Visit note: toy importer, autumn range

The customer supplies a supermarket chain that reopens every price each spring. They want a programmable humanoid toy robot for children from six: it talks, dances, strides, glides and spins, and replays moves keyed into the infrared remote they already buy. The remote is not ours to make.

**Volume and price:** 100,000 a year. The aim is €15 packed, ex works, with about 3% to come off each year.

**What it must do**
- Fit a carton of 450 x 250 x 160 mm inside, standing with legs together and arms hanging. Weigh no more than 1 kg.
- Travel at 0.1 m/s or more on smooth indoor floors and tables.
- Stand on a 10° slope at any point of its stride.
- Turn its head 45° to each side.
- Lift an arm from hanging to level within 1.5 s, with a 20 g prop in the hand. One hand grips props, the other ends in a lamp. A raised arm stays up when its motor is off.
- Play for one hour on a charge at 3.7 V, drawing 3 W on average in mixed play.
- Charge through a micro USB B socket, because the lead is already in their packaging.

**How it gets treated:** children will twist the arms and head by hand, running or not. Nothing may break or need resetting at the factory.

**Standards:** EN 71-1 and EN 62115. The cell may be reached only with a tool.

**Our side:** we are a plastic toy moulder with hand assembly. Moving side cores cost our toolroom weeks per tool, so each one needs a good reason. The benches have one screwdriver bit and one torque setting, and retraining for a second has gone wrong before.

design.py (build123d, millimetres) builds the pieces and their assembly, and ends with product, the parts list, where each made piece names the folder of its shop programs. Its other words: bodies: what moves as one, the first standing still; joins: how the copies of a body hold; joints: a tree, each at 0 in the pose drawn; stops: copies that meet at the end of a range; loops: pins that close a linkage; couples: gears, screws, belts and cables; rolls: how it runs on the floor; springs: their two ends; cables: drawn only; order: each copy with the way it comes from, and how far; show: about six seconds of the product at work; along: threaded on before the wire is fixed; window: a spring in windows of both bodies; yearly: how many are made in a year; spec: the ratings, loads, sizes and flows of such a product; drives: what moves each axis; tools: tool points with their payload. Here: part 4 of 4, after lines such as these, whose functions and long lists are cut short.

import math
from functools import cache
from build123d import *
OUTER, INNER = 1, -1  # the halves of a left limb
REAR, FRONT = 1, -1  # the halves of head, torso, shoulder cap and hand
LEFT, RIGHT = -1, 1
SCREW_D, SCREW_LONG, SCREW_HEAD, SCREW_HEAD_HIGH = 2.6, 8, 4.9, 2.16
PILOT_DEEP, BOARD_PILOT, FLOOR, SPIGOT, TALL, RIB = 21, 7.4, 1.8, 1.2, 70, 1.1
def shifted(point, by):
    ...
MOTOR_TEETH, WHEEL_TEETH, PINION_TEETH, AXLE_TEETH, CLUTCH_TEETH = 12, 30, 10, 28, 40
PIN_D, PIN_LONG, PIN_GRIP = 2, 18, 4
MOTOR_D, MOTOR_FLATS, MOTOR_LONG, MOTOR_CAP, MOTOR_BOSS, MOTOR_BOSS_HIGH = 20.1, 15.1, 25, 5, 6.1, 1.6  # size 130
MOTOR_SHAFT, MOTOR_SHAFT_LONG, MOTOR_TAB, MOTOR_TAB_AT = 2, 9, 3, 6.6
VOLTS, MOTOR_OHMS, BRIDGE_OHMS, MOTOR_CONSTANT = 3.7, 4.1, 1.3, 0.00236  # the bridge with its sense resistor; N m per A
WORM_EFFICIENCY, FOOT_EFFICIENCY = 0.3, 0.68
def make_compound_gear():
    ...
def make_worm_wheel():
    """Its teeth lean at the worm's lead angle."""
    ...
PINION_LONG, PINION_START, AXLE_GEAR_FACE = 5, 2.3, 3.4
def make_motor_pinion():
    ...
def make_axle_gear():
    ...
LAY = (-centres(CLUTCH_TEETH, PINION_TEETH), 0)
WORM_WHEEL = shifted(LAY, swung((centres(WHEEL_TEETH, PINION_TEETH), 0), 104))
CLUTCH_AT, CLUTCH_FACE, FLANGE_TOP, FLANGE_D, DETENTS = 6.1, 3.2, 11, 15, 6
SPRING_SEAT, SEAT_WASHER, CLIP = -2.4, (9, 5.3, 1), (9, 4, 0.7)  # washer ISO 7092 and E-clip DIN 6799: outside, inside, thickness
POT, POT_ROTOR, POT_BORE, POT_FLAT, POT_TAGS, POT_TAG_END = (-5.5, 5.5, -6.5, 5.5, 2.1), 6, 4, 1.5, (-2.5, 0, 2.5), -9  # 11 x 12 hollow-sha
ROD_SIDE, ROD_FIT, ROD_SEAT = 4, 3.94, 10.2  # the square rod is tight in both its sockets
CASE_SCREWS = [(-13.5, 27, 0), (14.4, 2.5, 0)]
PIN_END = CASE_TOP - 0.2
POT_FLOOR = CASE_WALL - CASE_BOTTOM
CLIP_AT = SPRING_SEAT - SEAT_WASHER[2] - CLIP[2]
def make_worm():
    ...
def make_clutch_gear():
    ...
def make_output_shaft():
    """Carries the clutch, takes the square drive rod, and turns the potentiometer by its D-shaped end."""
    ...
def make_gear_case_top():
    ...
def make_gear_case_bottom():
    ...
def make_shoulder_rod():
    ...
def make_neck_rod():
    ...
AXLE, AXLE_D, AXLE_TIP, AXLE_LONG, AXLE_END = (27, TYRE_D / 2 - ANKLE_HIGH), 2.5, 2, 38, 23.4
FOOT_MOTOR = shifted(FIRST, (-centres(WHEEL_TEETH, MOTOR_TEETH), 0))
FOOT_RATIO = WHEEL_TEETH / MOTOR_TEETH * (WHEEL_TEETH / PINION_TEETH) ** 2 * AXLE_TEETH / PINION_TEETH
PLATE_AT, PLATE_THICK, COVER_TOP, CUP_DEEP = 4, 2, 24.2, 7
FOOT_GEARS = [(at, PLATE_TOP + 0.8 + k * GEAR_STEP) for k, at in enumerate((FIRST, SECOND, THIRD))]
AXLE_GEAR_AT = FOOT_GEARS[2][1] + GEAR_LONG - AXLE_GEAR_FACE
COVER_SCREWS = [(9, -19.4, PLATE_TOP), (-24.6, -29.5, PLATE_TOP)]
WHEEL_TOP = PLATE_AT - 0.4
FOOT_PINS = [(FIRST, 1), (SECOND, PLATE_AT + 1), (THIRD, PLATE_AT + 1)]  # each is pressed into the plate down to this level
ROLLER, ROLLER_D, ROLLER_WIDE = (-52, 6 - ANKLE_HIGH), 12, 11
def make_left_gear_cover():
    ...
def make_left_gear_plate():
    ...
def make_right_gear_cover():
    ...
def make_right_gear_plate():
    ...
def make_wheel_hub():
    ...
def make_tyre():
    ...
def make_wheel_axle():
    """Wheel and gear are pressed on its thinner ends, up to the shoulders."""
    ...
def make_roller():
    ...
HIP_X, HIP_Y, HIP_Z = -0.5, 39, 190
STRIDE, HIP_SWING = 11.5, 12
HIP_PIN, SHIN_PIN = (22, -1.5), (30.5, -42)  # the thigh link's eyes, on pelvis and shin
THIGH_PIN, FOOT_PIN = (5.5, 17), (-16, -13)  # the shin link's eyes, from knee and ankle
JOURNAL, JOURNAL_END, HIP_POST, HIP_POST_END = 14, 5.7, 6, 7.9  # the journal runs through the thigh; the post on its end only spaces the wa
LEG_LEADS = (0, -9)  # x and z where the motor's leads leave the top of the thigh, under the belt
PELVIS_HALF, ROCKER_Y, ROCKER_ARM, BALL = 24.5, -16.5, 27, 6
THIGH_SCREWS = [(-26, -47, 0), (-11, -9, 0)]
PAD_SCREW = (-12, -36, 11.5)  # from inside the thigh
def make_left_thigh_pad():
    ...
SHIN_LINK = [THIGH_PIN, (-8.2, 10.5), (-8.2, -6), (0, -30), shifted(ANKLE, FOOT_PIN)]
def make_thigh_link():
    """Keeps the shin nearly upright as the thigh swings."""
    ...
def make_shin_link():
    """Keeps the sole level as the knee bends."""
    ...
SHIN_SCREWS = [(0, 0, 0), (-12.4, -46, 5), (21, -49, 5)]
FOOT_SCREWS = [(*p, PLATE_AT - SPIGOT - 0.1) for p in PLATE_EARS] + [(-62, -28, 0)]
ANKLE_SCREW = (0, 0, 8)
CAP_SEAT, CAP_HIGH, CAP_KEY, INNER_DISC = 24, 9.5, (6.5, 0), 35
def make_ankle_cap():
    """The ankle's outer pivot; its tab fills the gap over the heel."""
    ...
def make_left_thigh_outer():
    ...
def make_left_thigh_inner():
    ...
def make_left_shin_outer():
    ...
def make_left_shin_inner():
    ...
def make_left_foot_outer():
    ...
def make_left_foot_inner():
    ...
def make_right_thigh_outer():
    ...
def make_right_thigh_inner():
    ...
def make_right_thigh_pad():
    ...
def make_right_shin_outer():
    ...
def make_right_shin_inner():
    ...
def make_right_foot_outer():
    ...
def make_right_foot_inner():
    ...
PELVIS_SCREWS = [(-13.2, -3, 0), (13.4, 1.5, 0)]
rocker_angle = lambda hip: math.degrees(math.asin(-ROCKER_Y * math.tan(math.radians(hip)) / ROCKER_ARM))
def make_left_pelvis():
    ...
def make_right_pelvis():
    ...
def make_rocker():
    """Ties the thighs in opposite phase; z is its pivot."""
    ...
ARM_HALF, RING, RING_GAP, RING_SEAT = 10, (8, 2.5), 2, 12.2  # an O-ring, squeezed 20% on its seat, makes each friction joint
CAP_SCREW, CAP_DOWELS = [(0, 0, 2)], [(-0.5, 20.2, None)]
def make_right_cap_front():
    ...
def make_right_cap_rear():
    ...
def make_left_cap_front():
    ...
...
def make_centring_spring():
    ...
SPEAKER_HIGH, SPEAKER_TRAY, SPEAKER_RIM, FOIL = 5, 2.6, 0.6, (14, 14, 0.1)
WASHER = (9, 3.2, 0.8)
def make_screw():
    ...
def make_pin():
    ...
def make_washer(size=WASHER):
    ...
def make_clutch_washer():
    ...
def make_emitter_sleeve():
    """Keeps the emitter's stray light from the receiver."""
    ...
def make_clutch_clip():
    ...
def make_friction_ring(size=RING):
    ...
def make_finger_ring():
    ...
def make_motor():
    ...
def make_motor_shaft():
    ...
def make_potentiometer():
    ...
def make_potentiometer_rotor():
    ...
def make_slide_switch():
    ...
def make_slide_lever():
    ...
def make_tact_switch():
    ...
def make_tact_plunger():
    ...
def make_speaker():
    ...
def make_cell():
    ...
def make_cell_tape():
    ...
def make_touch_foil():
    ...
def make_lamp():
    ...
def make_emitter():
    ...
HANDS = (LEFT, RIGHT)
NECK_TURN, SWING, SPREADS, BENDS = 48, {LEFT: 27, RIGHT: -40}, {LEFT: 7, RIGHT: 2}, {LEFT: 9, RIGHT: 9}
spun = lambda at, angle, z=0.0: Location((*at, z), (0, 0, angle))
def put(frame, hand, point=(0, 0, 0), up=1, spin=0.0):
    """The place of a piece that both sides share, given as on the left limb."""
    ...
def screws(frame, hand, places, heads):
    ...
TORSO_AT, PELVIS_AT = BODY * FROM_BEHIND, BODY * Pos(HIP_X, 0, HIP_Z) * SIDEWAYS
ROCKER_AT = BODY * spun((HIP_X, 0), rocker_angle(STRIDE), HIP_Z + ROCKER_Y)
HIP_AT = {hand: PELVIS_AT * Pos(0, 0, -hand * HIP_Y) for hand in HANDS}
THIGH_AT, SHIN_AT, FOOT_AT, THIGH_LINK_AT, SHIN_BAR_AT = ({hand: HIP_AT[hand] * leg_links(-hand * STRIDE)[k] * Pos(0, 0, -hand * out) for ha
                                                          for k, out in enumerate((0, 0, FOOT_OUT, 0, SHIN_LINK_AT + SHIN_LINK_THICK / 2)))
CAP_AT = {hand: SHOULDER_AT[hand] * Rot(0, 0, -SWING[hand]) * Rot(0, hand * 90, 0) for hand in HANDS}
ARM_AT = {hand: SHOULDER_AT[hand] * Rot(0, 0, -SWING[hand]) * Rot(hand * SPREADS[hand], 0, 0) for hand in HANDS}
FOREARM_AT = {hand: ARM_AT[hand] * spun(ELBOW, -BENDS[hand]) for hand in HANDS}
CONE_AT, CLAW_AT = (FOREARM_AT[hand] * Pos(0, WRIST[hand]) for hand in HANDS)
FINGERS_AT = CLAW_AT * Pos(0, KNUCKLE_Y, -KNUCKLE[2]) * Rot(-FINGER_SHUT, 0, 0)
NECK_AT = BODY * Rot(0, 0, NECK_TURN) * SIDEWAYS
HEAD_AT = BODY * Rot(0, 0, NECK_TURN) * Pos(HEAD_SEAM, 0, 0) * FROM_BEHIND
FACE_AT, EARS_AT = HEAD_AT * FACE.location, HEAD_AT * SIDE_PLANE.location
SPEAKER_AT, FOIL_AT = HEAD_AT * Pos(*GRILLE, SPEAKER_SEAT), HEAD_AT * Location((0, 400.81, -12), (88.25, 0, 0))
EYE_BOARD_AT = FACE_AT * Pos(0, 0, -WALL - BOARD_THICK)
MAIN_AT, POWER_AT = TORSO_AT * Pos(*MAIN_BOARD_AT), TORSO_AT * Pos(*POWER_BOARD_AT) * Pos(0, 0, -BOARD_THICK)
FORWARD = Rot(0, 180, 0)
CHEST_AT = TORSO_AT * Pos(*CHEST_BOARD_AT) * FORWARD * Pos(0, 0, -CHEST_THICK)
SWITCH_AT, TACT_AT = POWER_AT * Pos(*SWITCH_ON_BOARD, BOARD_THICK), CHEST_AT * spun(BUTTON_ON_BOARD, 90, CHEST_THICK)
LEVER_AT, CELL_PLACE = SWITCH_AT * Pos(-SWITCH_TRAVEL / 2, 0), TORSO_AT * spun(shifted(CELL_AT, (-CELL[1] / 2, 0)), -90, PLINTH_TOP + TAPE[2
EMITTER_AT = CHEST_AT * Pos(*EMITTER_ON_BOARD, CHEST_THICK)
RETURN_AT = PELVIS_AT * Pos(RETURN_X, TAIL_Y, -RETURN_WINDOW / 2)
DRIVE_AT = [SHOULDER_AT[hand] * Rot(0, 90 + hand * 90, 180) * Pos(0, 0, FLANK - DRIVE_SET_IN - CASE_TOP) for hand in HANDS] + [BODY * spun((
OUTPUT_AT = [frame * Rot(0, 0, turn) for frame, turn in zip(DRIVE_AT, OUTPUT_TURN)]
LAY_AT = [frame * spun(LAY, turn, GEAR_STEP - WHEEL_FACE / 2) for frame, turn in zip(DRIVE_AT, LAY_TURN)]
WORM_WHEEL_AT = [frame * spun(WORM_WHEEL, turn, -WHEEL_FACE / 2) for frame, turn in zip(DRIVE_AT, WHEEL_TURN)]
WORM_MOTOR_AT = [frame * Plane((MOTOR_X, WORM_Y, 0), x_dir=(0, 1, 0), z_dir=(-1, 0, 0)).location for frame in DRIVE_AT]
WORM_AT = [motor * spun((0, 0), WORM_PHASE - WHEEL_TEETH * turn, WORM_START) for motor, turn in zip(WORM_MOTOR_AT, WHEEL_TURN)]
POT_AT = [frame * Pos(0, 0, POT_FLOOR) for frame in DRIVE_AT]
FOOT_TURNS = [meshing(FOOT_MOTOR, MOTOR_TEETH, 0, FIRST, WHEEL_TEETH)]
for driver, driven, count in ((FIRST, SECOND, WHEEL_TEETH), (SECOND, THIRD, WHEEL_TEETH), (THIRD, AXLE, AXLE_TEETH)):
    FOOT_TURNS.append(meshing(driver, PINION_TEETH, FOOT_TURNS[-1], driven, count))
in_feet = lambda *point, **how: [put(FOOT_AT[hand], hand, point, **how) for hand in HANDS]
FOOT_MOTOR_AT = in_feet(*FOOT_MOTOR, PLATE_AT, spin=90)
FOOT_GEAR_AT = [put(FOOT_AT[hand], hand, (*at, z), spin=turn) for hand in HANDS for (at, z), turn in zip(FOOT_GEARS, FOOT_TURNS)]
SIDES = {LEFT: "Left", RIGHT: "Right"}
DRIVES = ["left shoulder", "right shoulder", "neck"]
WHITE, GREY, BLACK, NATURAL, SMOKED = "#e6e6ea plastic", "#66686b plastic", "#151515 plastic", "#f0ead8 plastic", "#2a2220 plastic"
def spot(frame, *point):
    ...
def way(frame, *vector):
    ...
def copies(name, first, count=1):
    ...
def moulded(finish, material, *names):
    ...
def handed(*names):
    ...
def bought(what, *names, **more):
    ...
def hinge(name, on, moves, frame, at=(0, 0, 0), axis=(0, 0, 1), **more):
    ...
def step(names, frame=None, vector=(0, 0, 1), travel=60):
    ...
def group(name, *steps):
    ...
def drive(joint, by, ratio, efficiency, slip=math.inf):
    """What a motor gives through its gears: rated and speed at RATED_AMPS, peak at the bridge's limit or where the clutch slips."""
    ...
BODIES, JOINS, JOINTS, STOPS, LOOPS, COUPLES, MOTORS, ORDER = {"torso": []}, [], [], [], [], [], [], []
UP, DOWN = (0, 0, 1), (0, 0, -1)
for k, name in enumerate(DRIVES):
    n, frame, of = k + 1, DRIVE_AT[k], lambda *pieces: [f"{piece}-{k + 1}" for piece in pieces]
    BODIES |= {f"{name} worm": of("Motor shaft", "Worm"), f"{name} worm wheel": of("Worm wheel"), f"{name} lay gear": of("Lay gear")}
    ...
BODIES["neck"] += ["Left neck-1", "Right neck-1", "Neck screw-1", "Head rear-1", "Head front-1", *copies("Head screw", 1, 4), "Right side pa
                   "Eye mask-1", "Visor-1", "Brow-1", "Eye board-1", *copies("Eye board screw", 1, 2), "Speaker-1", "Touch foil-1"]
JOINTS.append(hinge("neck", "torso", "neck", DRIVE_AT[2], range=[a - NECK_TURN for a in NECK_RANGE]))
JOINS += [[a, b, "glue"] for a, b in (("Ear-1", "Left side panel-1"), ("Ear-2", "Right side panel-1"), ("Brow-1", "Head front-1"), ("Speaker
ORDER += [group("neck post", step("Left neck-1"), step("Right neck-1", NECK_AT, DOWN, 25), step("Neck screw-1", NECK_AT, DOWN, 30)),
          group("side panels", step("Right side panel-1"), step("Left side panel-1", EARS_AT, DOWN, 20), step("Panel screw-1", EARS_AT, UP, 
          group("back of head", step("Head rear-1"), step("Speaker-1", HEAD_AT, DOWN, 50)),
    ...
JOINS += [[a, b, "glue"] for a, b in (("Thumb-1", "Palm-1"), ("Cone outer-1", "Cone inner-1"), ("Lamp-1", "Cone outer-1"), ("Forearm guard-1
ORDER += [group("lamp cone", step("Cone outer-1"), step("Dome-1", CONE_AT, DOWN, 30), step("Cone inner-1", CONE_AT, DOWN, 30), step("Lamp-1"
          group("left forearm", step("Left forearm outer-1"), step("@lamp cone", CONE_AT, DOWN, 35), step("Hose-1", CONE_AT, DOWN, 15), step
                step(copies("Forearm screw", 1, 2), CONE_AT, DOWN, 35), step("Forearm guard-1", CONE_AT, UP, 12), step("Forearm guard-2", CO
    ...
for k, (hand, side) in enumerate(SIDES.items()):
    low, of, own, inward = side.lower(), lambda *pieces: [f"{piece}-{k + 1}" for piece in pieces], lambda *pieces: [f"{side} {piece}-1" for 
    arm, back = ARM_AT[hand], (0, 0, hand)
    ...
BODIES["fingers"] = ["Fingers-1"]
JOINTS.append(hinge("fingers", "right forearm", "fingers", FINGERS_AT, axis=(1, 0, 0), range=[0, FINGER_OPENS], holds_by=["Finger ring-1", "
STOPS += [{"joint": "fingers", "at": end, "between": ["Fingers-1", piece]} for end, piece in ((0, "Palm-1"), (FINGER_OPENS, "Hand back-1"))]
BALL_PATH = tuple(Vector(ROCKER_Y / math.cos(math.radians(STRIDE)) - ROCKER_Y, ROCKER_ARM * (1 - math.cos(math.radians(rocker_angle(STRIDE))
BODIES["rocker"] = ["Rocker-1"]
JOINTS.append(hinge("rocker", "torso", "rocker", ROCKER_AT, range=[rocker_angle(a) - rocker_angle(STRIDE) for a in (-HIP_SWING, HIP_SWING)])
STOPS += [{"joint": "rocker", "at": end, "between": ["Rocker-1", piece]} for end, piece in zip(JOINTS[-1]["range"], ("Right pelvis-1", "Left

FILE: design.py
for k, (hand, side) in enumerate(SIDES.items()):
    low, of, own, inward, outward = side.lower(), lambda *pieces: [f"{piece}-{k + 1}" for piece in pieces], lambda *pieces: [f"{side} {piece}-1" for piece in pieces], (0, 0, hand), (0, 0, -hand)
    thigh, shin, foot, motor, gears = THIGH_AT[hand], SHIN_AT[hand], FOOT_AT[hand], [f"Motor-{k + 4}", f"Motor shaft-{k + 4}"], copies("Foot gear", 3 * k + 1, 3)
    BODIES |= {f"{low} thigh": own("thigh outer", "thigh inner", "thigh pad") + copies("Thigh screw", 2 * k + 1, 2) + of("Pad screw"), f"{low} thigh link": of("Thigh link"), f"{low} shin link": of("Shin link"),
               f"{low} shin": own("shin outer", "shin inner") + copies("Shin screw", 3 * k + 1, 3), f"{low} wheel": of("Axle gear", "Wheel axle", "Wheel hub", "Tyre"), f"{low} roller": of("Roller"),
               f"{low} foot": own("foot outer", "foot inner", "gear plate", "gear cover") + copies("Foot screw", 4 * k + 1, 4) + copies("Cover screw", 2 * k + 1, 2) + copies("Foot gear pin", 3 * k + 1, 3) + of("Ankle cap", "Roller pin") + motor[:1],
               f"{low} wheel motor": motor[1:] + of("Motor pinion")} | {f"{low} wheel gear {i + 1}": [gear] for i, gear in enumerate(gears)}
    JOINS += [[*of("Motor pinion"), motor[1], "press"], [*of("Axle gear", "Wheel axle"), "press"], [*of("Wheel hub", "Wheel axle"), "press"], [*of("Tyre", "Wheel hub"), "press"]]
    JOINS += [[pin, *own("gear plate"), "press"] for pin in copies("Foot gear pin", 3 * k + 1, 3)]
    JOINTS += [hinge(f"{low} hip", "torso", f"{low} thigh", thigh), hinge(f"{low} knee", f"{low} thigh", f"{low} shin", shin), hinge(f"{low} ankle", f"{low} shin", f"{low} foot", foot),
               hinge(f"{low} thigh link", "torso", f"{low} thigh link", THIGH_LINK_AT[hand], (*HIP_PIN, 0)), hinge(f"{low} shin link", f"{low} thigh", f"{low} shin link", SHIN_BAR_AT[hand], (*THIGH_PIN, 0))]
    train = [(f"{low} wheel", AXLE, of("Axle gear")[0], AXLE_TEETH), *((f"{low} wheel gear {i + 1}", FOOT_GEARS[i][0], gears[i], WHEEL_TEETH) for i in (2, 1, 0)), (f"{low} wheel motor", FOOT_MOTOR, of("Motor pinion")[0], 0)]
    JOINTS += [hinge(name, f"{low} foot", name, foot, (*at, 0)) for name, at, _, _ in train + [(f"{low} roller", ROLLER, None, 0)]]
    COUPLES += [{"follows": name, "drive": driver, "ratio": -count / (PINION_TEETH if more else MOTOR_TEETH), "between": [gear, wheel]} for (driver, _, wheel, count), (name, _, gear, more) in zip(train, train[1:])]
    LOOPS += [{"between": [f"{low} thigh link", f"{low} shin"], "at": spot(shin, *SHIN_PIN), "axis": way(shin, *UP)},
              {"between": [f"{low} shin link", f"{low} foot"], "at": spot(SHIN_BAR_AT[hand], *SHIN_LINK[-1]), "axis": way(shin, *UP)},
              {"between": [f"{low} thigh", "rocker"], "type": "slot", "at": spot(ROCKER_AT, 0, hand * ROCKER_ARM), "axis": way(thigh, 0, BALL_PATH[1], -hand * BALL_PATH[0]), "along": way(thigh, 0, BALL_PATH[0], hand * BALL_PATH[1])}]
    MOTORS.append(drive(f"{low} wheel", motor, FOOT_RATIO, FOOT_EFFICIENCY))
    ORDER += [group(f"{low} axle", step(of("Wheel axle")), step(of("Axle gear"), foot, outward, 12)), group(f"{low} wheel", step(of("Wheel hub")), step(of("Tyre"), foot, inward, 15)),
              group(f"{low} wheel drive", step(own("gear plate")), step(copies("Foot gear pin", 3 * k + 1, 3), foot, outward, 12), step(motor, foot, inward, 25), step(of("Motor pinion"), foot, outward, 25),
                    *(step(gear, foot, outward, 25) for gear in gears), step(f"@{low} axle", foot, outward, 45), step(own("gear cover"), foot, outward, 25),
                    step(copies("Cover screw", 2 * k + 1, 2), foot, inward, 40), step(f"@{low} wheel", foot, inward, 35)),
              group(f"{low} outer thigh", step(own("thigh outer")), step(of("Hip washer"), foot, outward, 20), step(own("thigh pad"), foot, outward, 20), step(of("Pad screw"), foot, inward, 30)),
              group(f"{low} leg", step(own("foot outer")), step([f"@{low} wheel drive"], foot, inward, 45), step(of("Roller pin"), foot, inward, 40), step(of("Roller"), foot, inward, 40), step(own("shin outer"), foot, inward, 70),
                    step(f"@{low} outer thigh", foot, inward, 70), step(of("Shin link"), foot, inward, 50), step(of("Thigh link"), foot, inward, 50), step(own("thigh inner"), foot, inward, 50),
                    step(own("shin inner"), foot, inward, 60), step(own("foot inner"), foot, inward, 70), step(of("Ankle cap"), foot, outward, 35),
                    step(copies("Thigh screw", 2 * k + 1, 2) + copies("Shin screw", 3 * k + 1, 3) + copies("Foot screw", 4 * k + 1, 4), foot, inward, 60))]

# The rocker's stops and the links set the ranges of hip, knee and ankle.
# Both feet stay on the floor while the body rises and falls with the stride; the left one is taken as the base
for joint in JOINTS:
    if joint["name"] in ("left hip", "left knee", "left ankle"):
        joint.update(on=joint["moves"], moves=joint["on"], axis=[-v for v in joint["axis"]])
BODIES = {"left foot": BODIES.pop("left foot")} | BODIES
BODIES["torso"] = ["Torso rear-1", "Torso front-1", "Buckle-1", "Chest window-1", "Right accent-1", "Left accent-1", "Chest board-1", "Tact switch-1", "Emitter-1", "Emitter sleeve-1", "Main board-1", "Cell tape-1", "Cell-1", "Backpack-1",
                   "Power board-1", "Slide switch-1", "Left pelvis-1", "Right pelvis-1", "Centring spring-1"]
for piece, count in {"Torso screw": 5, "Chest board screw": 2, "Main board screw": 2, "Backpack screw": 4, "Power board screw": 3, "Gear case top": 3, "Gear case bottom": 3, "Gear case screw": 6, "Motor": 3,
                     "Gear pin": 6, "Potentiometer": 3, "Pelvis screw": 2, "Hip washer": 2, "Hip screw": 2}.items():
    BODIES["torso"] += copies(piece, 1, count)

BODIES |= {"switch": ["Slide lever-1", "Switch knob-1"], "button": ["Tact plunger-1", "Chest button-1"]}
JOINTS += [{"name": "switch", "type": "slide", "on": "torso", "moves": "switch", "at": spot(LEVER_AT, 0, 0, 4), "axis": way(LEVER_AT, 1, 0), "range": [0, SWITCH_TRAVEL]},
           {"name": "button", "type": "slide", "on": "torso", "moves": "button", "at": spot(TACT_AT, 0, 0, TACT_HIGH), "axis": way(TACT_AT, *DOWN), "range": [0, TACT_TRAVEL]}]
JOINS += [["Slide switch-1", "Power board-1", "solder"], ["Tact switch-1", "Chest board-1", "solder"], ["Emitter-1", "Chest board-1", "solder"], ["Cell tape-1", "Torso rear-1", "glue"], ["Cell-1", "Cell tape-1", "glue"]]
JOINS += [[piece, "Torso front-1", "glue"] for piece in ("Buckle-1", "Chest window-1", "Left accent-1", "Right accent-1")]
ORDER += [group("rocker", step("Rocker-1"), step("Centring spring-1", ROCKER_AT, UP, 12)),
          group("pelvis", step("Left pelvis-1"), step("@rocker", PELVIS_AT, DOWN, 40), step("Right pelvis-1", PELVIS_AT, DOWN, 40), step(copies("Pelvis screw", 1, 2), PELVIS_AT, DOWN, 60)),
          group("legs", step("@pelvis"), step("@left leg", PELVIS_AT, UP, 50), step("Hip screw-1", PELVIS_AT, UP, 45), step("@right leg", PELVIS_AT, DOWN, 50), step("Hip screw-2", PELVIS_AT, DOWN, 45)),
          group("chest board", step("Chest board-1"), step(["Tact switch-1", "Tact plunger-1"], CHEST_AT, UP, 10), step("Emitter-1", CHEST_AT, UP, 10), step("Emitter sleeve-1", CHEST_AT, UP, 15)),
          group("chest", step("Torso front-1"), step(["Buckle-1", "Chest window-1", "Left accent-1", "Right accent-1"], TORSO_AT, DOWN, 35), step("Chest button-1", TORSO_AT, UP, 50), step("@chest board", TORSO_AT, UP, 50),
                step(copies("Chest board screw", 1, 2), TORSO_AT, UP, 50)),
          group("power board", step("Power board-1"), step(["Slide switch-1", "Slide lever-1"], TORSO_AT, UP, 10), step("Switch knob-1", TORSO_AT, UP, 15)),
          group("backpack", step("Backpack-1"), step("@power board", TORSO_AT, DOWN, 45), step(copies("Power board screw", 1, 3), TORSO_AT, DOWN, 40)),
          step("Torso rear-1"), *(step(f"@{name}", TORSO_AT, DOWN, 130) for name in ("left arm and drive", "right arm and drive", "head and drive", "legs", "chest")),
          step(copies("Torso screw", 1, 5), TORSO_AT, UP, 110), step("Main board-1", TORSO_AT, UP, 70), step(copies("Main board screw", 1, 2), TORSO_AT, UP, 70), step("Cell tape-1", TORSO_AT, UP, 70),
          step("Cell-1", TORSO_AT, UP, 70), step("@backpack", TORSO_AT, UP, 80), step(copies("Backpack screw", 1, 4), TORSO_AT, UP, 70)]


# ---------------------------------------------------------------- wiring

SUPPLY, WIRE, SIGNAL, MULTICORE = 1.4, 0.9, 0.7, 1.1  # 22, 26 and 30 AWG stranded; each twist of two or three cores of 32 AWG is drawn as one
SLOT_Y = (WIRE_SLOT[0][1] + MAIN_BOARD_AT[1] + MAIN_BOARD[2]) / 2


def laid(body, frame, *points, hand=LEFT):
    """Points of a cable's way that ride on one body, given as on the left limb. A point may end in its direction."""
    return [(body, (frame * Pos(x, y, -hand * z)).position, [Vector(way(frame, *t)) for t in more]) for x, y, z, *more in points]


def tangents(route):
    steps = [(b[1] - a[1]) / (b[1] - a[1]).length ** 2 for a, b in zip(route, route[1:])]
    return [(given[0] if given else a + b).normalized() for (_, _, given), a, b in zip(route, steps[:1] + steps, steps + steps[-1:])]


def cable(route, colour, d=WIRE):
    return {"d": d, "finish": f"{colour} plastic", "through": [[body, [round(v, 2) for v in p], [round(v, 3) for v in t]] for (body, p, _), t in zip(route, tangents(route))]}


def leads(route, across, colours, tails=None, d=WIRE):
    """Leads that run side by side from a plug. tails: the last points of each, where they part for their terminals."""
    across, offsets, ribbon_cable = Vector(across), [], []
    for t in tangents(route):
        across = (across - t * across.dot(t)).normalized()
        offsets.append(across * d)
    tails = sorted(tails, key=lambda tail: tail[-1][1].dot(across)) if tails else [[]] * len(colours)
    for k, (colour, tail) in enumerate(zip(colours, tails)):
        ribbon_cable.append(cable([(body, p + offset * (k - (len(colours) - 1) / 2), given) for (body, p, given), offset in zip(route, offsets)] + tail, colour, d))
    return ribbon_cable


def from_main(socket, slot, *onward):
    """Up from a socket of the main board, over its parts and down through the slot into the torso."""
    at, low = Vector(*socket[:2]), SLOT_Y - MAIN_BOARD_AT[1]
    if socket in MOTOR_SOCKETS.values():
        arch = [(at.X, at.Y, 7, UP), (at.X, (at.Y + low) / 2, 10.6), (slot, low, 7, DOWN)]
    else:
        toward = (Vector(slot, low + 6.4) - at if at.X > 0 else Vector(4, -1)).normalized() * 6.4  # on the left, round the supply's plug
        arch = [(at.X, at.Y, 3.4, UP), (at.X + toward.X, at.Y + toward.Y, 9.8, toward), (slot, low + 6.4, 9.8, (0, -1, 0)), (slot, low, 3.4, DOWN)]
    return laid("torso", MAIN_AT, (at.X, at.Y, BOARD_THICK), *arch, (slot, low, -6, DOWN)) + laid("torso", TORSO_AT, *onward)


def to_motor(name, frame, side, *onward):
    route = from_main(MOTOR_SOCKETS[name], MOTOR_SOCKETS[name][0], *onward) + laid("torso", frame, (0, 11 * side, -MOTOR_LONG - 4.5), (0, 8 * side, -MOTOR_LONG - 4.5))
    return leads(route, (0, 1, 0), MOTOR_COLOURS, [laid("torso", frame, (s * 2.6, 3.8 * side, -MOTOR_LONG - 4.2), (s * MOTOR_TAB_AT, 0.5 * side, -MOTOR_LONG - 2.9)) for s in (-1, 1)])


MOTOR_COLOURS, POT_COLOURS = ("red", "black"), ("red", "yellow", "black")
CABLES = to_motor("left shoulder", WORM_MOTOR_AT[0], 1, (-5.5, 248.5, 17), (-4.5, 249.5, 2.5), (-3, 251, -13.5))
CABLES += to_motor("right shoulder", WORM_MOTOR_AT[1], 1, (10, 252, 26)) + to_motor("neck", WORM_MOTOR_AT[2], -1, (-13, 250.5, 23.5))

POT_WAYS = [(12, (10.5, 256, 19), (5.5, 268, 17), (3.5, 282, 14), (-4.5, 293.5, 10)), (14.8, (11.5, 255.5, 28.5), (6, 266, 28), (2.5, 280, 25), (4.5, 291, 19), (9.5, 295.5, 9)),
            (7, (7.5, 248.5, 18), (7, 247.5, 3), (4.5, 245, -11), (1.5, 237, -18), (0, 227, -19.6))]
for name, frame, onward in zip(DRIVES, POT_AT, POT_WAYS):
    route = from_main(shifted(ANGLE_SOCKETS[name], (1.3, 0)), *onward) + laid("torso", frame, (0, -16, POT[4] / 2 + 0.6))
    CABLES += leads(route, (0, 1, 0), POT_COLOURS, [laid("torso", frame, (0.6 * x, -12.6, POT[4] / 2 + 0.2), (x, POT_TAG_END + 0.3, POT[4] / 2 + 0.1, (0, 1, 0))) for x in POT_TAGS], SIGNAL)

# The legs' leads are laid, with their plugs on, into a notch in the thigh's seam and another in the torso's.
WAIST_WAYS = {LEFT: [(-21, 244, 28), (-25.8, 234, 23), (-26.3, 225, 15.5), (-27, 216.5, 7)], RIGHT: [(21.5, 243, 28.5), (26.5, 227, 19), (27.5, 216.5, 7)]}

for k, (hand, side) in enumerate(SIDES.items()):
    low, socket, (x, z) = side.lower(), MOTOR_SOCKETS[f"{side.lower()} wheel"], LEG_LEADS
    route = from_main(socket, socket[0], *WAIST_WAYS[hand], (hand * (HIP_Y + z - 0.6), BELT_LOW + 3, hand * 2))
    route += laid(f"{low} thigh", THIGH_AT[hand], (x, 13.4, z), (-2.6, 9.2, -7.8), (-9.5, 4.5, -5), (-17.6, -8, -2), (-16, -25, -2), (-16.5, -47, -2.5), (-11.5, -60, -2.5), hand=hand)
    route += laid(f"{low} shin", SHIN_AT[hand], (-8, -9, -2.5), (-6, -39, 0), (-6.5, -73, 2), hand=hand)
    route += laid(f"{low} foot", FOOT_AT[hand], (-22.5, -9, -6), (-25, -20, -12), (-25, FOOT_MOTOR[1] + 1, -20), (-21, FOOT_MOTOR[1], -22.8), hand=hand)
    tabs = [laid(f"{low} foot", FOOT_AT[hand], (*shifted(FOOT_MOTOR, (-5, s * 3.6)), -23), (*shifted(FOOT_MOTOR, (-0.9, s * MOTOR_TAB_AT)), -23), hand=hand) for s in (-1, 1)]
    CABLES += leads(route, (0, 1, 0), MOTOR_COLOURS, tabs)

LAMP_LOOP = [(-1.5, 261, 28.5), (-15, 264.5, 30), (-20, 271, 30.3), (-14.5, 277, 30.3), (-10, 282.5, 30.3), (-15, 287, 29.5)]  # slack for the shoulder's swing
route = from_main(shifted(MAIN_SOCKETS["lamp"], (0, -1.3)), 4.5, *LAMP_LOOP, (-22, 288.5, 26.5), (-27.5, 292, 20.5), (-31, 298, 13), (-33, 296.5, 8))
route += laid("left shoulder", CAP_AT[LEFT], (-23.6, 9, 0), (-20.5, 6.25, 0, (1, 0, 0)), (-16, 5.8, 0), (-12.2, 9.4, 0), (-10, 16, 0), (-5.6, 18, 0))
route += laid("left upper arm", ARM_AT[LEFT], (0, 14, 0), (0, 11, 0), (2.5, -0.5, 6), (5, -12, 4), (5, -29, 0))
route += laid("left forearm", FOREARM_AT[LEFT], (-1.7, 13, 0), (-2.2, 8.5, 0), (-6.4, 0, 0), (-3.5, -8, 0), (5.5, -26, 0), (7, -39, 0), (1.5, -49, 0))
CABLES += leads(route, (0, 1, 0), ("white", "black"), [laid("left forearm", CONE_AT, (x, 8.4, 0)) for x in LED_LEGS], SIGNAL)

route = from_main(shifted(MAIN_SOCKETS["speaker"], (0, -1.3)), -1.8, (-2.5, 259, 25), (0, 273, 13), (-1, 283, 7.5), (-4.5, 292, 5)) + laid("neck", NECK_AT, (6.6, 301, 0), (6.6, 307, 0), (4, 321, -6), (1.2, 333, 0), (1.2, 338, 0))
route += laid("neck", SPEAKER_AT, (0, -9, -16), (0, -8.9, -7.5))
CABLES += leads(route, (0, 1, 0), ("blue", "black"), [laid("neck", SPEAKER_AT, (s * 1.35, -8.9, -SPEAKER_TRAY - 1.1)) for s in (-1, 1)], SIGNAL)

route = from_main(shifted(MAIN_SOCKETS["eyes"], (-1.3, 0)), -9.3, (-5.5, 262, 22.5), (-1.5, 273, 16), (3, 290, 9)) + laid("neck", NECK_AT, (8.8, 301, 0), (8.8, 307, 0), (4.5, 319.5, 1), (-1.2, 333, 0), (-1.2, 338, 0))
route += laid("neck", HEAD_AT, (-8.5, 349, -4), (-16, 351.5, -12.5)) + laid("neck", EYE_BOARD_AT, (*EYE_SOCKET[:2], -4), (*EYE_SOCKET[:2], 0))
CABLES += leads(route, (0, 0, 1), ("orange", "grey"), d=MULTICORE)
route = from_main(shifted(MAIN_SOCKETS["chest"], (-1.3, 0)), -17, (-12, 256.5, 18), (-7.5, 263.5, 6.5), (-4.5, 271, -4)) + laid("torso", CHEST_AT, (*CHEST_SOCKET[:2], -4), (*CHEST_SOCKET[:2], 0))
CABLES += leads(route, (0, 0, 1), ("orange", "grey"), d=MULTICORE)
CABLES.append(cable(laid("neck", EYE_BOARD_AT, (*FOIL_PAD, 0), (*FOIL_PAD, -2)) + laid("neck", HEAD_AT, (17.5, 371.5, -12.5), (13.5, 385.5, -13)) + laid("neck", FOIL_AT, (3, 0, 2.4), (0, 0, 0.2)), "green", SIGNAL))

# The two supply leads are long enough to be plugged in while the backpack lies beside the torso; their slack is folded into its sides.
(x, y, _), (u, v, _) = POWER_SOCKETS["supply"], MAIN_SOCKETS["supply"]
route = laid("torso", POWER_AT, (x, y, -3), (x, y - 13, -3, (0, -1, 0))) + laid("torso", TORSO_AT, (-16.8, 222.8, 47.6, (-5, 0, -1)), (-21.6, 227.7, 46.6, (0, 1, 0)), (-23.6, 239, 46), (-31, 251, 43), (-35, 266, 39.5), (-34.5, 279, 42), (-32, 280, 50), (-27, 275.5, 54))
route += laid("torso", MAIN_AT, (u, v, 11, DOWN), (u, v, BOARD_THICK, DOWN))
CABLES += leads(route, (0, 1, 0), ("red", "black"), d=SUPPLY)
x, y, _ = POWER_SOCKETS["cell"]
route = laid("torso", POWER_AT, (x, y, -3), (x, y - 13, -3, (0, -1, 0))) + laid("torso", TORSO_AT, (1.5, 222, 48.3, (3, -2, 0)), (8.5, 220.8, 47.8), (16, 225, 47.2), (22.5, 236, 46.4), (31, 250, 47))
route += laid("torso", TORSO_AT, (33, 272, 47.6, (0, 1, 0)), (33, 276.8, 42.8, DOWN), (33, 272, 38, (0, -1, 0)), (33, 248, 38))
route += laid("torso", CELL_PLACE, (-4.5, CELL[1] + 5, 4, (0, -1, 0)), (-4.5, CELL[1], 4))
CABLES += leads(route, (0, 1, 0), ("red", "black", "white"), d=SUPPLY)

if __name__ == "__main__":
    screw, pin, motor, motor_shaft, spur_gear = make_screw(), make_pin(), make_motor(), make_motor_shaft(), make_compound_gear()
    case_top, case_bottom, worm, clutch_gear, output_shaft, worm_wheel = make_gear_case_top(), make_gear_case_bottom(), make_worm(), make_clutch_gear(), make_output_shaft(), make_worm_wheel()
    clutch_spring, seat, shoulder_rod, ring, guard, ear = make_clutch_spring(), make_clutch_washer(), make_shoulder_rod(), make_friction_ring(), make_forearm_guard(), make_ear()
    pinion, axle_gear, axle, hub, tyre, roller = make_motor_pinion(), make_axle_gear(), make_wheel_axle(), make_wheel_hub(), make_tyre(), make_roller()
    thigh_link, shin_link, ankle_cap, washer, clip = make_thigh_link(), make_shin_link(), make_ankle_cap(), make_washer(), make_clutch_clip()
    pot, pot_rotor = make_potentiometer(), make_potentiometer_rotor()
    assembly = Compound(children=[
        TORSO_AT * make_torso_rear(),  # Torso rear-1
        TORSO_AT * make_torso_front(),  # Torso front-1
        *[place * screw for place in screws(TORSO_AT, LEFT, [*TORSO_SCREWS, BELT_SCREW], REAR)],  # Torso screw
        TORSO_AT * Pos(0, 0, 0.05 - FLAP_FACE) * FORWARD * make_buckle(),  # Buckle-1
        TORSO_AT * Pos(0, 0, -WINDOW_SEAT) * FORWARD * make_chest_window(),  # Chest window-1
        TORSO_AT * ACCENT_PLANE.location * make_right_accent(),  # Right accent-1
        TORSO_AT * LEFT_ACCENT_PLANE.location * make_left_accent(),  # Left accent-1
        CHEST_AT * make_chest_board(),  # Chest board-1
        EMITTER_AT * Pos(0, 0, EMITTER_RISE) * make_emitter(),  # Emitter-1
        EMITTER_AT * make_emitter_sleeve(),  # Emitter sleeve-1
        TACT_AT * make_tact_switch(),  # Tact switch-1
        TACT_AT * make_tact_plunger(),  # Tact plunger-1
        TACT_AT * spun((0, 0), 90, TACT_HIGH) * make_chest_button(),  # Chest button-1
        *[put(CHEST_AT, LEFT, (*at, 0), -1) * screw for at in CHEST_HOLES],  # Chest board screw
        MAIN_AT * make_main_board(),  # Main board-1
        *[MAIN_AT * Pos(*at, BOARD_THICK) * screw for at in MAIN_HOLES],  # Main board screw
        CELL_PLACE * Pos(0, (CELL[1] - CELL_BOARD) / 2, -TAPE[2]) * make_cell_tape(),  # Cell tape-1
        CELL_PLACE * make_cell(),  # Cell-1
        TORSO_AT * make_backpack(),  # Backpack-1
        *[place * screw for place in screws(TORSO_AT, LEFT, PACK_SCREWS, REAR)],  # Backpack screw
        POWER_AT * make_power_board(),  # Power board-1
        *[put(POWER_AT, LEFT, (*at, 0), -1) * screw for at in POWER_HOLES],  # Power board screw
        SWITCH_AT * make_slide_switch(),  # Slide switch-1
        SWITCH_AT * make_slide_lever(),  # Slide lever-1
        LEVER_AT * Pos(0, 0, SWITCH_BODY[2] + SWITCH_LEVER[2] - 3.7) * make_switch_knob(),  # Switch knob-1
        *[place * case_top for place in DRIVE_AT],  # Gear case top
        *[place * case_bottom for place in DRIVE_AT],  # Gear case bottom
        *[place * screw for frame in DRIVE_AT for place in screws(frame, LEFT, CASE_SCREWS, -1)],  # Gear case screw
        *[place * motor for place in WORM_MOTOR_AT + FOOT_MOTOR_AT],  # Motor
        *[place * motor_shaft for place in WORM_MOTOR_AT + FOOT_MOTOR_AT],  # Motor shaft
        *[place * worm for place in WORM_AT],  # Worm
        *[place * worm_wheel for place in WORM_WHEEL_AT],  # Worm wheel
        *[place * spur_gear for place in LAY_AT],  # Lay gear
        *[frame * Pos(*at, PIN_END - PIN_LONG) * pin for frame in DRIVE_AT for at in (WORM_WHEEL, LAY)],  # Gear pin
        *[place * Pos(0, 0, CLUTCH_AT) * clutch_gear for place in OUTPUT_AT],  # Clutch gear
        *[place * output_shaft for place in OUTPUT_AT],  # Output shaft
        *[place * Pos(0, 0, SPRING_SEAT) * clutch_spring for place in OUTPUT_AT],  # Clutch spring
        *[place * Pos(0, 0, SPRING_SEAT - SEAT_WASHER[2]) * seat for place in OUTPUT_AT],  # Clutch washer
        *[place * Pos(0, 0, CLIP_AT) * clip for place in OUTPUT_AT],  # Clutch clip
        *[place * pot for place in POT_AT],  # Potentiometer
        *[place * Pos(0, 0, POT_FLOOR) * pot_rotor for place in OUTPUT_AT],  # Potentiometer rotor
        *[place * spun((0, 0), 45, ROD_SEAT) * shoulder_rod for place in OUTPUT_AT[:2]],  # Shoulder rod
        OUTPUT_AT[2] * spun((0, 0), 45, ROD_SEAT) * make_neck_rod(),  # Neck rod-1
        NECK_AT * make_left_neck(),  # Left neck-1
        NECK_AT * make_right_neck(),  # Right neck-1
        screws(NECK_AT, LEFT, NECK_SCREW, INNER)[0] * screw,  # Neck screw-1
        HEAD_AT * make_head_rear(),  # Head rear-1
        HEAD_AT * make_head_front(),  # Head front-1
        *[place * screw for place in screws(HEAD_AT, LEFT, HEAD_SCREWS, REAR)],  # Head screw
        EARS_AT * make_right_side_panel(),  # Right side panel-1
        EARS_AT * make_left_side_panel(),  # Left side panel-1
        EARS_AT * Pos(0, 0, FLOOR) * screw,  # Panel screw-1
        *[put(EARS_AT, -hand, (0, 0, EAR_SEAT)) * ear for hand in HANDS],  # Ear
        FACE_AT * make_eye_mask(),  # Eye mask-1
        FACE_AT * Pos(0, 0, MASK_THICK) * make_visor(),  # Visor-1
        HEAD_AT * BROW.location * make_brow(),  # Brow-1
        EYE_BOARD_AT * make_eye_board(),  # Eye board-1
        *[put(EYE_BOARD_AT, LEFT, (*at, 0), -1) * screw for at in VISOR_POSTS],  # Eye board screw
        SPEAKER_AT * make_speaker(),  # Speaker-1
        FOIL_AT * make_touch_foil(),  # Touch foil-1
        CAP_AT[LEFT] * make_left_cap_front(),  # Left cap front-1
        CAP_AT[LEFT] * make_left_cap_rear(),  # Left cap rear-1
        CAP_AT[RIGHT] * make_right_cap_front(),  # Right cap front-1
        CAP_AT[RIGHT] * make_right_cap_rear(),  # Right cap rear-1
        *[screws(CAP_AT[hand], -hand, CAP_SCREW, REAR)[0] * screw for hand in HANDS],  # Cap screw
        *[put(CAP_AT[hand], -hand, (0, 0, ARM_HALF - 0.1 + RING_GAP / 2)) * ring for hand in HANDS],  # Spread ring
        ARM_AT[LEFT] * make_left_upper_arm_outer(),  # Left upper arm outer-1
        ARM_AT[LEFT] * make_left_upper_arm_inner(),  # Left upper arm inner-1
        ARM_AT[RIGHT] * make_right_upper_arm_outer(),  # Right upper arm outer-1
        ARM_AT[RIGHT] * make_right_upper_arm_inner(),  # Right upper arm inner-1
        *[place * screw for hand in HANDS for place in screws(ARM_AT[hand], hand, ARM_SCREWS, INNER)],  # Upper arm screw
        *[put(ARM_AT[hand], hand, (*ELBOW, -TONGUE - RING_GAP / 2)) * ring for hand in HANDS],  # Elbow ring
        FOREARM_AT[LEFT] * make_left_forearm_outer(),  # Left forearm outer-1
        FOREARM_AT[LEFT] * make_left_forearm_inner(),  # Left forearm inner-1
        FOREARM_AT[RIGHT] * make_right_forearm_outer(),  # Right forearm outer-1
        FOREARM_AT[RIGHT] * make_right_forearm_inner(),  # Right forearm inner-1
        *[place * screw for hand in HANDS for place in screws(FOREARM_AT[hand], hand, FOREARM_SCREWS[hand], INNER)],  # Forearm screw
        *[FOREARM_AT[LEFT] * Rot(0, turn, 0) * Pos(0, 0, GUARD_SEAT) * guard for turn in (0, 180)],  # Forearm guard
        FOREARM_AT[LEFT] * make_hose(),  # Hose-1
        CONE_AT * make_cone_outer(),  # Cone outer-1
        CONE_AT * make_cone_inner(),  # Cone inner-1
        CONE_AT * spun((0, CONE_MOUTH), CONE_LEAN) * Rot(90, 0, 0) * make_dome(),  # Dome-1
        CONE_AT * Pos(0, 4.7) * Rot(90, 0, 0) * make_lamp(),  # Lamp-1
        CLAW_AT * make_palm(),  # Palm-1
        CLAW_AT * Pos(THUMB_X, 0) * Rot(0, -90, 0) * make_thumb(),  # Thumb-1
        CLAW_AT * make_hand_back(),  # Hand back-1
        CLAW_AT * make_cuff(),  # Cuff-1
        screws(CLAW_AT, RIGHT, [PALM_SCREW], INNER)[0] * screw,  # Palm screw-1
        FINGERS_AT * make_fingers(),  # Fingers-1
        FINGERS_AT * Pos(FINGER_HALF - 0.1 + FINGER_GAP / 2, 0) * Rot(0, 90, 0) * make_finger_ring(),  # Finger ring-1
        PELVIS_AT * make_left_pelvis(),  # Left pelvis-1
        PELVIS_AT * make_right_pelvis(),  # Right pelvis-1
        *[place * screw for place in screws(PELVIS_AT, LEFT, PELVIS_SCREWS, INNER)],  # Pelvis screw
        ROCKER_AT * make_rocker(),  # Rocker-1
        RETURN_AT * make_centring_spring(),  # Centring spring-1
        *[put(HIP_AT[hand], hand, (0, 0, HIP_POST_END)) * washer for hand in HANDS],  # Hip washer
        *[put(HIP_AT[hand], hand, (0, 0, HIP_POST_END + WASHER[2])) * screw for hand in HANDS],  # Hip screw
        THIGH_AT[LEFT] * make_left_thigh_outer(),  # Left thigh outer-1
        THIGH_AT[LEFT] * make_left_thigh_inner(),  # Left thigh inner-1
        THIGH_AT[LEFT] * make_left_thigh_pad(),  # Left thigh pad-1
        THIGH_AT[RIGHT] * make_right_thigh_outer(),  # Right thigh outer-1
        THIGH_AT[RIGHT] * make_right_thigh_inner(),  # Right thigh inner-1
        THIGH_AT[RIGHT] * make_right_thigh_pad(),  # Right thigh pad-1
        *[place * screw for hand in HANDS for place in screws(THIGH_AT[hand], hand, THIGH_SCREWS, INNER)],  # Thigh screw
        *[put(THIGH_AT[hand], hand, PAD_SCREW, INNER) * screw for hand in HANDS],  # Pad screw
        *[THIGH_LINK_AT[hand] * thigh_link for hand in HANDS],  # Thigh link
        *[SHIN_BAR_AT[hand] * shin_link for hand in HANDS],  # Shin link
        SHIN_AT[LEFT] * make_left_shin_outer(),  # Left shin outer-1
        SHIN_AT[LEFT] * make_left_shin_inner(),  # Left shin inner-1
        SHIN_AT[RIGHT] * make_right_shin_outer(),  # Right shin outer-1
        SHIN_AT[RIGHT] * make_right_shin_inner(),  # Right shin inner-1
        *[place * screw for hand in HANDS for place in screws(SHIN_AT[hand], hand, SHIN_SCREWS, INNER)],  # Shin screw
        FOOT_AT[LEFT] * make_left_foot_outer(),  # Left foot outer-1
        FOOT_AT[LEFT] * make_left_foot_inner(),  # Left foot inner-1
        FOOT_AT[RIGHT] * make_right_foot_outer(),  # Right foot outer-1
        FOOT_AT[RIGHT] * make_right_foot_inner(),  # Right foot inner-1
        *[place * screw for hand in HANDS for place in screws(FOOT_AT[hand], hand, [*FOOT_SCREWS, ANKLE_SCREW], INNER)],  # Foot screw
        *[place * ankle_cap for place in in_feet(0, 0, CAP_SEAT)],  # Ankle cap
        FOOT_AT[LEFT] * make_left_gear_plate(),  # Left gear plate-1
        FOOT_AT[LEFT] * make_left_gear_cover(),  # Left gear cover-1
        FOOT_AT[RIGHT] * make_right_gear_plate(),  # Right gear plate-1
        FOOT_AT[RIGHT] * make_right_gear_cover(),  # Right gear cover-1
        *[put(FOOT_AT[hand], hand, (x, y, PLATE_AT), INNER) * screw for hand in HANDS for x, y, _ in COVER_SCREWS],  # Cover screw
        *[place * pinion for place in in_feet(*FOOT_MOTOR, PLATE_AT + PINION_START)],  # Motor pinion
        *[place * spur_gear for place in FOOT_GEAR_AT],  # Foot gear
        *[put(FOOT_AT[hand], hand, (*at, low)) * pin for hand in HANDS for at, low in FOOT_PINS],  # Foot gear pin
        *[place * axle_gear for place in in_feet(*AXLE, AXLE_GEAR_AT, spin=FOOT_TURNS[3])],  # Axle gear
        *[place * axle for place in in_feet(*AXLE, AXLE_END - AXLE_LONG)],  # Wheel axle
        *[place * hub for place in in_feet(*AXLE, WHEEL_TOP, up=-1)],  # Wheel hub
        *[place * tyre for place in in_feet(*AXLE, WHEEL_TOP - 1.2, up=-1)],  # Tyre
        *[place * roller for place in in_feet(*ROLLER, -ROLLER_WIDE / 2)],  # Roller
        *[place * pin for place in in_feet(*ROLLER, -PIN_LONG / 2)],  # Roller pin
    ])

MOTOR, SLIDE, TACT = "small brushed DC motor 130, 3.7 V, 13000 rpm, knurled shaft, with suppression capacitor", "slide switch SPDT, 8.6 x 4.4, 2 mm travel, lever 4", "tactile switch 6 x 6 x 4.3, surface mount, 1.6 N"
SENSOR = "hollow-shaft rotary potentiometer 10k, 11 x 12 x 2.1, 4 mm D bore, 333 degrees, one million cycles"
product = {
    "name": "Programmable humanoid toy robot",
    "yearly": 100000,

    "pieces": moulded(WHITE, "ABS", "Torso rear", "Torso front", "Head rear", "Head front", "Cuff", *handed(
        "neck", "side panel", "cap front", "cap rear", "upper arm outer", "upper arm inner", "forearm outer", "forearm inner", "pelvis", "thigh outer", "thigh inner", "shin outer", "shin inner", "foot outer", "foot inner"))
    | moulded(GREY, "ABS", "Buckle", "Forearm guard", "Cone outer", "Cone inner", "Palm", "Thumb", "Hand back", "Fingers", "Ankle cap", *handed("accent", "thigh pad"))
    | moulded(BLACK, "ABS", "Backpack", "Switch knob", "Chest button", "Eye mask", "Brow", "Wheel hub") | moulded(BLACK, "PBT-GF30", "Thigh link", "Shin link")
    | moulded(NATURAL, "ABS", "Gear case top", "Gear case bottom", *handed("gear plate", "gear cover"))
    | moulded(SMOKED, "PC", "Visor", "Ear", "Dome", "Chest window") | moulded(GREY, "TPE", "Hose", "Tyre")
    | moulded(NATURAL, "acetal (POM)", "Motor pinion", "Axle gear", "Clutch gear", "Output shaft", "Worm wheel", "Roller", "Rocker") | moulded(NATURAL, "PA6", "Worm")
    | {name: {"folder": "compound_gear", "material": "acetal (POM)", "finish": NATURAL} for name in ("Lay gear", "Foot gear")}
    | moulded("zinc steel", "mild steel S235", "Shoulder rod", "Neck rod") | moulded("nickel", "cold-heading steel C10C", "Wheel axle") | moulded("steel", "spring steel", "Clutch spring", "Centring spring")
    | moulded("green plastic", "FR4", "Main board", "Power board", "Chest board", "Eye board")
    | bought(f"TAPPING {SCREW_D}x{SCREW_LONG}", *(f"{where} screw" for where in (
        "Torso", "Backpack", "Gear case", "Neck", "Head", "Panel", "Cap", "Upper arm", "Forearm", "Palm", "Pelvis", "Hip", "Thigh", "Pad", "Shin", "Foot", "Cover",
        "Main board", "Power board", "Chest board", "Eye board")))
    | bought(f"ISO2338 {PIN_D}x{PIN_LONG}", "Gear pin", "Foot gear pin", "Roller pin") | bought(f"ORING {RING[0]}x{RING[1]}", "Spread ring", "Elbow ring") | bought(f"ORING {FINGER_PIN}x{FINGER_CORD}", "Finger ring") | bought("LED 5", "Lamp")
    | bought("large or penny washer ISO7093 M3, 9 x 0.8, zinc steel", "Hip washer", material="mild steel", finish="zinc steel", grams=0.35)
    | bought(MOTOR, "Motor", material="steel", finish="zinc steel", grams=16.6) | bought(MOTOR, "Motor shaft", material="steel", finish="steel", grams=0.27)
    | bought(SLIDE, "Slide switch", material="zinc steel", finish="zinc steel", grams=0.37) | bought(SLIDE, "Slide lever", material="pom", finish=BLACK, grams=0.04)
    | bought(TACT, "Tact switch", material="pa6", finish=BLACK, grams=0.25) | bought(TACT, "Tact plunger", material="pom", finish=GREY, grams=0.025)
    | bought(SENSOR, "Potentiometer", material="pa6", finish=BLACK, grams=0.32) | bought(SENSOR, "Potentiometer rotor", material="pom", finish=NATURAL, grams=0.04)
    | bought(f"DIN6799 {CLIP[1]}", "Clutch clip") | bought("small washer ISO7092 M5, 9 x 1, zinc steel", "Clutch washer", material="mild steel", finish="zinc steel", grams=0.33)
    | bought("infrared LED, 3 mm, 940 nm, 20 mA, 0.03 W", "Emitter", material="epoxy", finish=SMOKED, grams=0.1) | bought("black PVC sleeving 4 x 0.5, 8 long", "Emitter sleeve", material="PVC", finish=BLACK, grams=0.07)
    | bought("Mylar cone speaker, 28 mm, 8 ohm 0.5 W", "Speaker", material="zinc steel", finish="zinc steel", grams=5.5)
    | bought("rechargeable lithium pouch cell 803040, 3.7 V, 1 Ah, high-rate 5 C, 8 x 30 x 42, with 5 A protection board, thermistor and 140 mm leads", "Cell", material="cell in aluminium foil", finish="aluminium", grams=19.3)
    | bought("double-sided foam tape 24 x 30 x 0.8", "Cell tape", material="foam", finish="white", grams=0.1)
    | bought("self-adhesive copper foil 14 x 14", "Touch foil", material="copper", finish="copper", grams=0.1),
    "bodies": BODIES, "joins": JOINS, "joints": JOINTS, "stops": STOPS, "loops": LOOPS, "couples": COUPLES, "drives": MOTORS,
    "springs": [{"copy": "Centring spring-1", "from": ["torso", spot(RETURN_AT)], "to": ["rocker", spot(RETURN_AT, 0, 0, RETURN_LONG)], "window": True}],
    "rolls": {"along": [-1, 0, 0], "wheels": [["left wheel", "Tyre-1"], ["right wheel", "Tyre-2"], ["left roller", "Roller-1"], ["right roller", "Roller-2"]]},
    "tools": [{"on": "Palm-1", "at": spot(CLAW_AT, 0, -30, 8), "payload_kg": 0.02}],
    # Rails. VBUS, 5 V 0.3 A: micro USB socket to the charger. VBAT, 3.7 V 3 A: cell (three leads, with its thermistor), 3 A fuse and P-FET switch on the power board, two leads to
    # the main board, all in 22 AWG on JST XH plugs (3 A); it feeds the motor bridges, the amplifier and the eye board. +3V0, 0.1 A: regulator on the main board, for controller,
    # memory, potentiometers and chest board. +2V5, 1 mA: filter and regulator on the eye board, for the touch sensor alone.
    # Wheel, shoulder and neck motors: one DRV8847 bridge and one pair each, on JST PH plugs. Each bridge limits its motor to 0.5 A (1 W in a held motor), so that with eyes, logic
    # and sound (0.42 A) VBAT never carries over 2.92 A; the controller reads the wheels' current and cuts a stalled one. A dance draws about 1.4 A, and mixed play 0.8 A.
    # Potentiometers of shoulders and neck: three leads each to the controller's converter. Lamp and speaker: one pair each. Eye board and touch foil: five cores through the neck.
    # Button, microphone and infrared: six cores to the chest board. The slide switch is the stop: it cuts VBAT from all the drives.
    "cables": CABLES,
    "order": ORDER,
    "show": [{"move": {"neck": -NECK_TURN, "left shoulder": -50, "right shoulder": 70, "rocker": -2 * rocker_angle(STRIDE), "roll": 60}, "seconds": 1.2},
             {"move": {"neck": -90, "left shoulder": 10, "right shoulder": 10, "rocker": 0, "roll": 120}, "seconds": 1.2},
             {"move": {"neck": -NECK_TURN, "left shoulder": 55, "right shoulder": 115, "left elbow": 20, "right elbow": 50, "left spread": 15, "right spread": 20, "fingers": 35, "rocker": -rocker_angle(STRIDE)}, "seconds": 1.5},
             {"light": True, "seconds": 0.8},
             {"move": {name: 0 for name in ("neck", "left shoulder", "right shoulder", "left elbow", "right elbow", "left spread", "right spread", "fingers", "rocker", "roll")}, "seconds": 1.5}],
    "spec": {"grams": 814, "volts": VOLTS, "watts": 3, "run_hours": 1},  # watts: the mean of mixed play
}
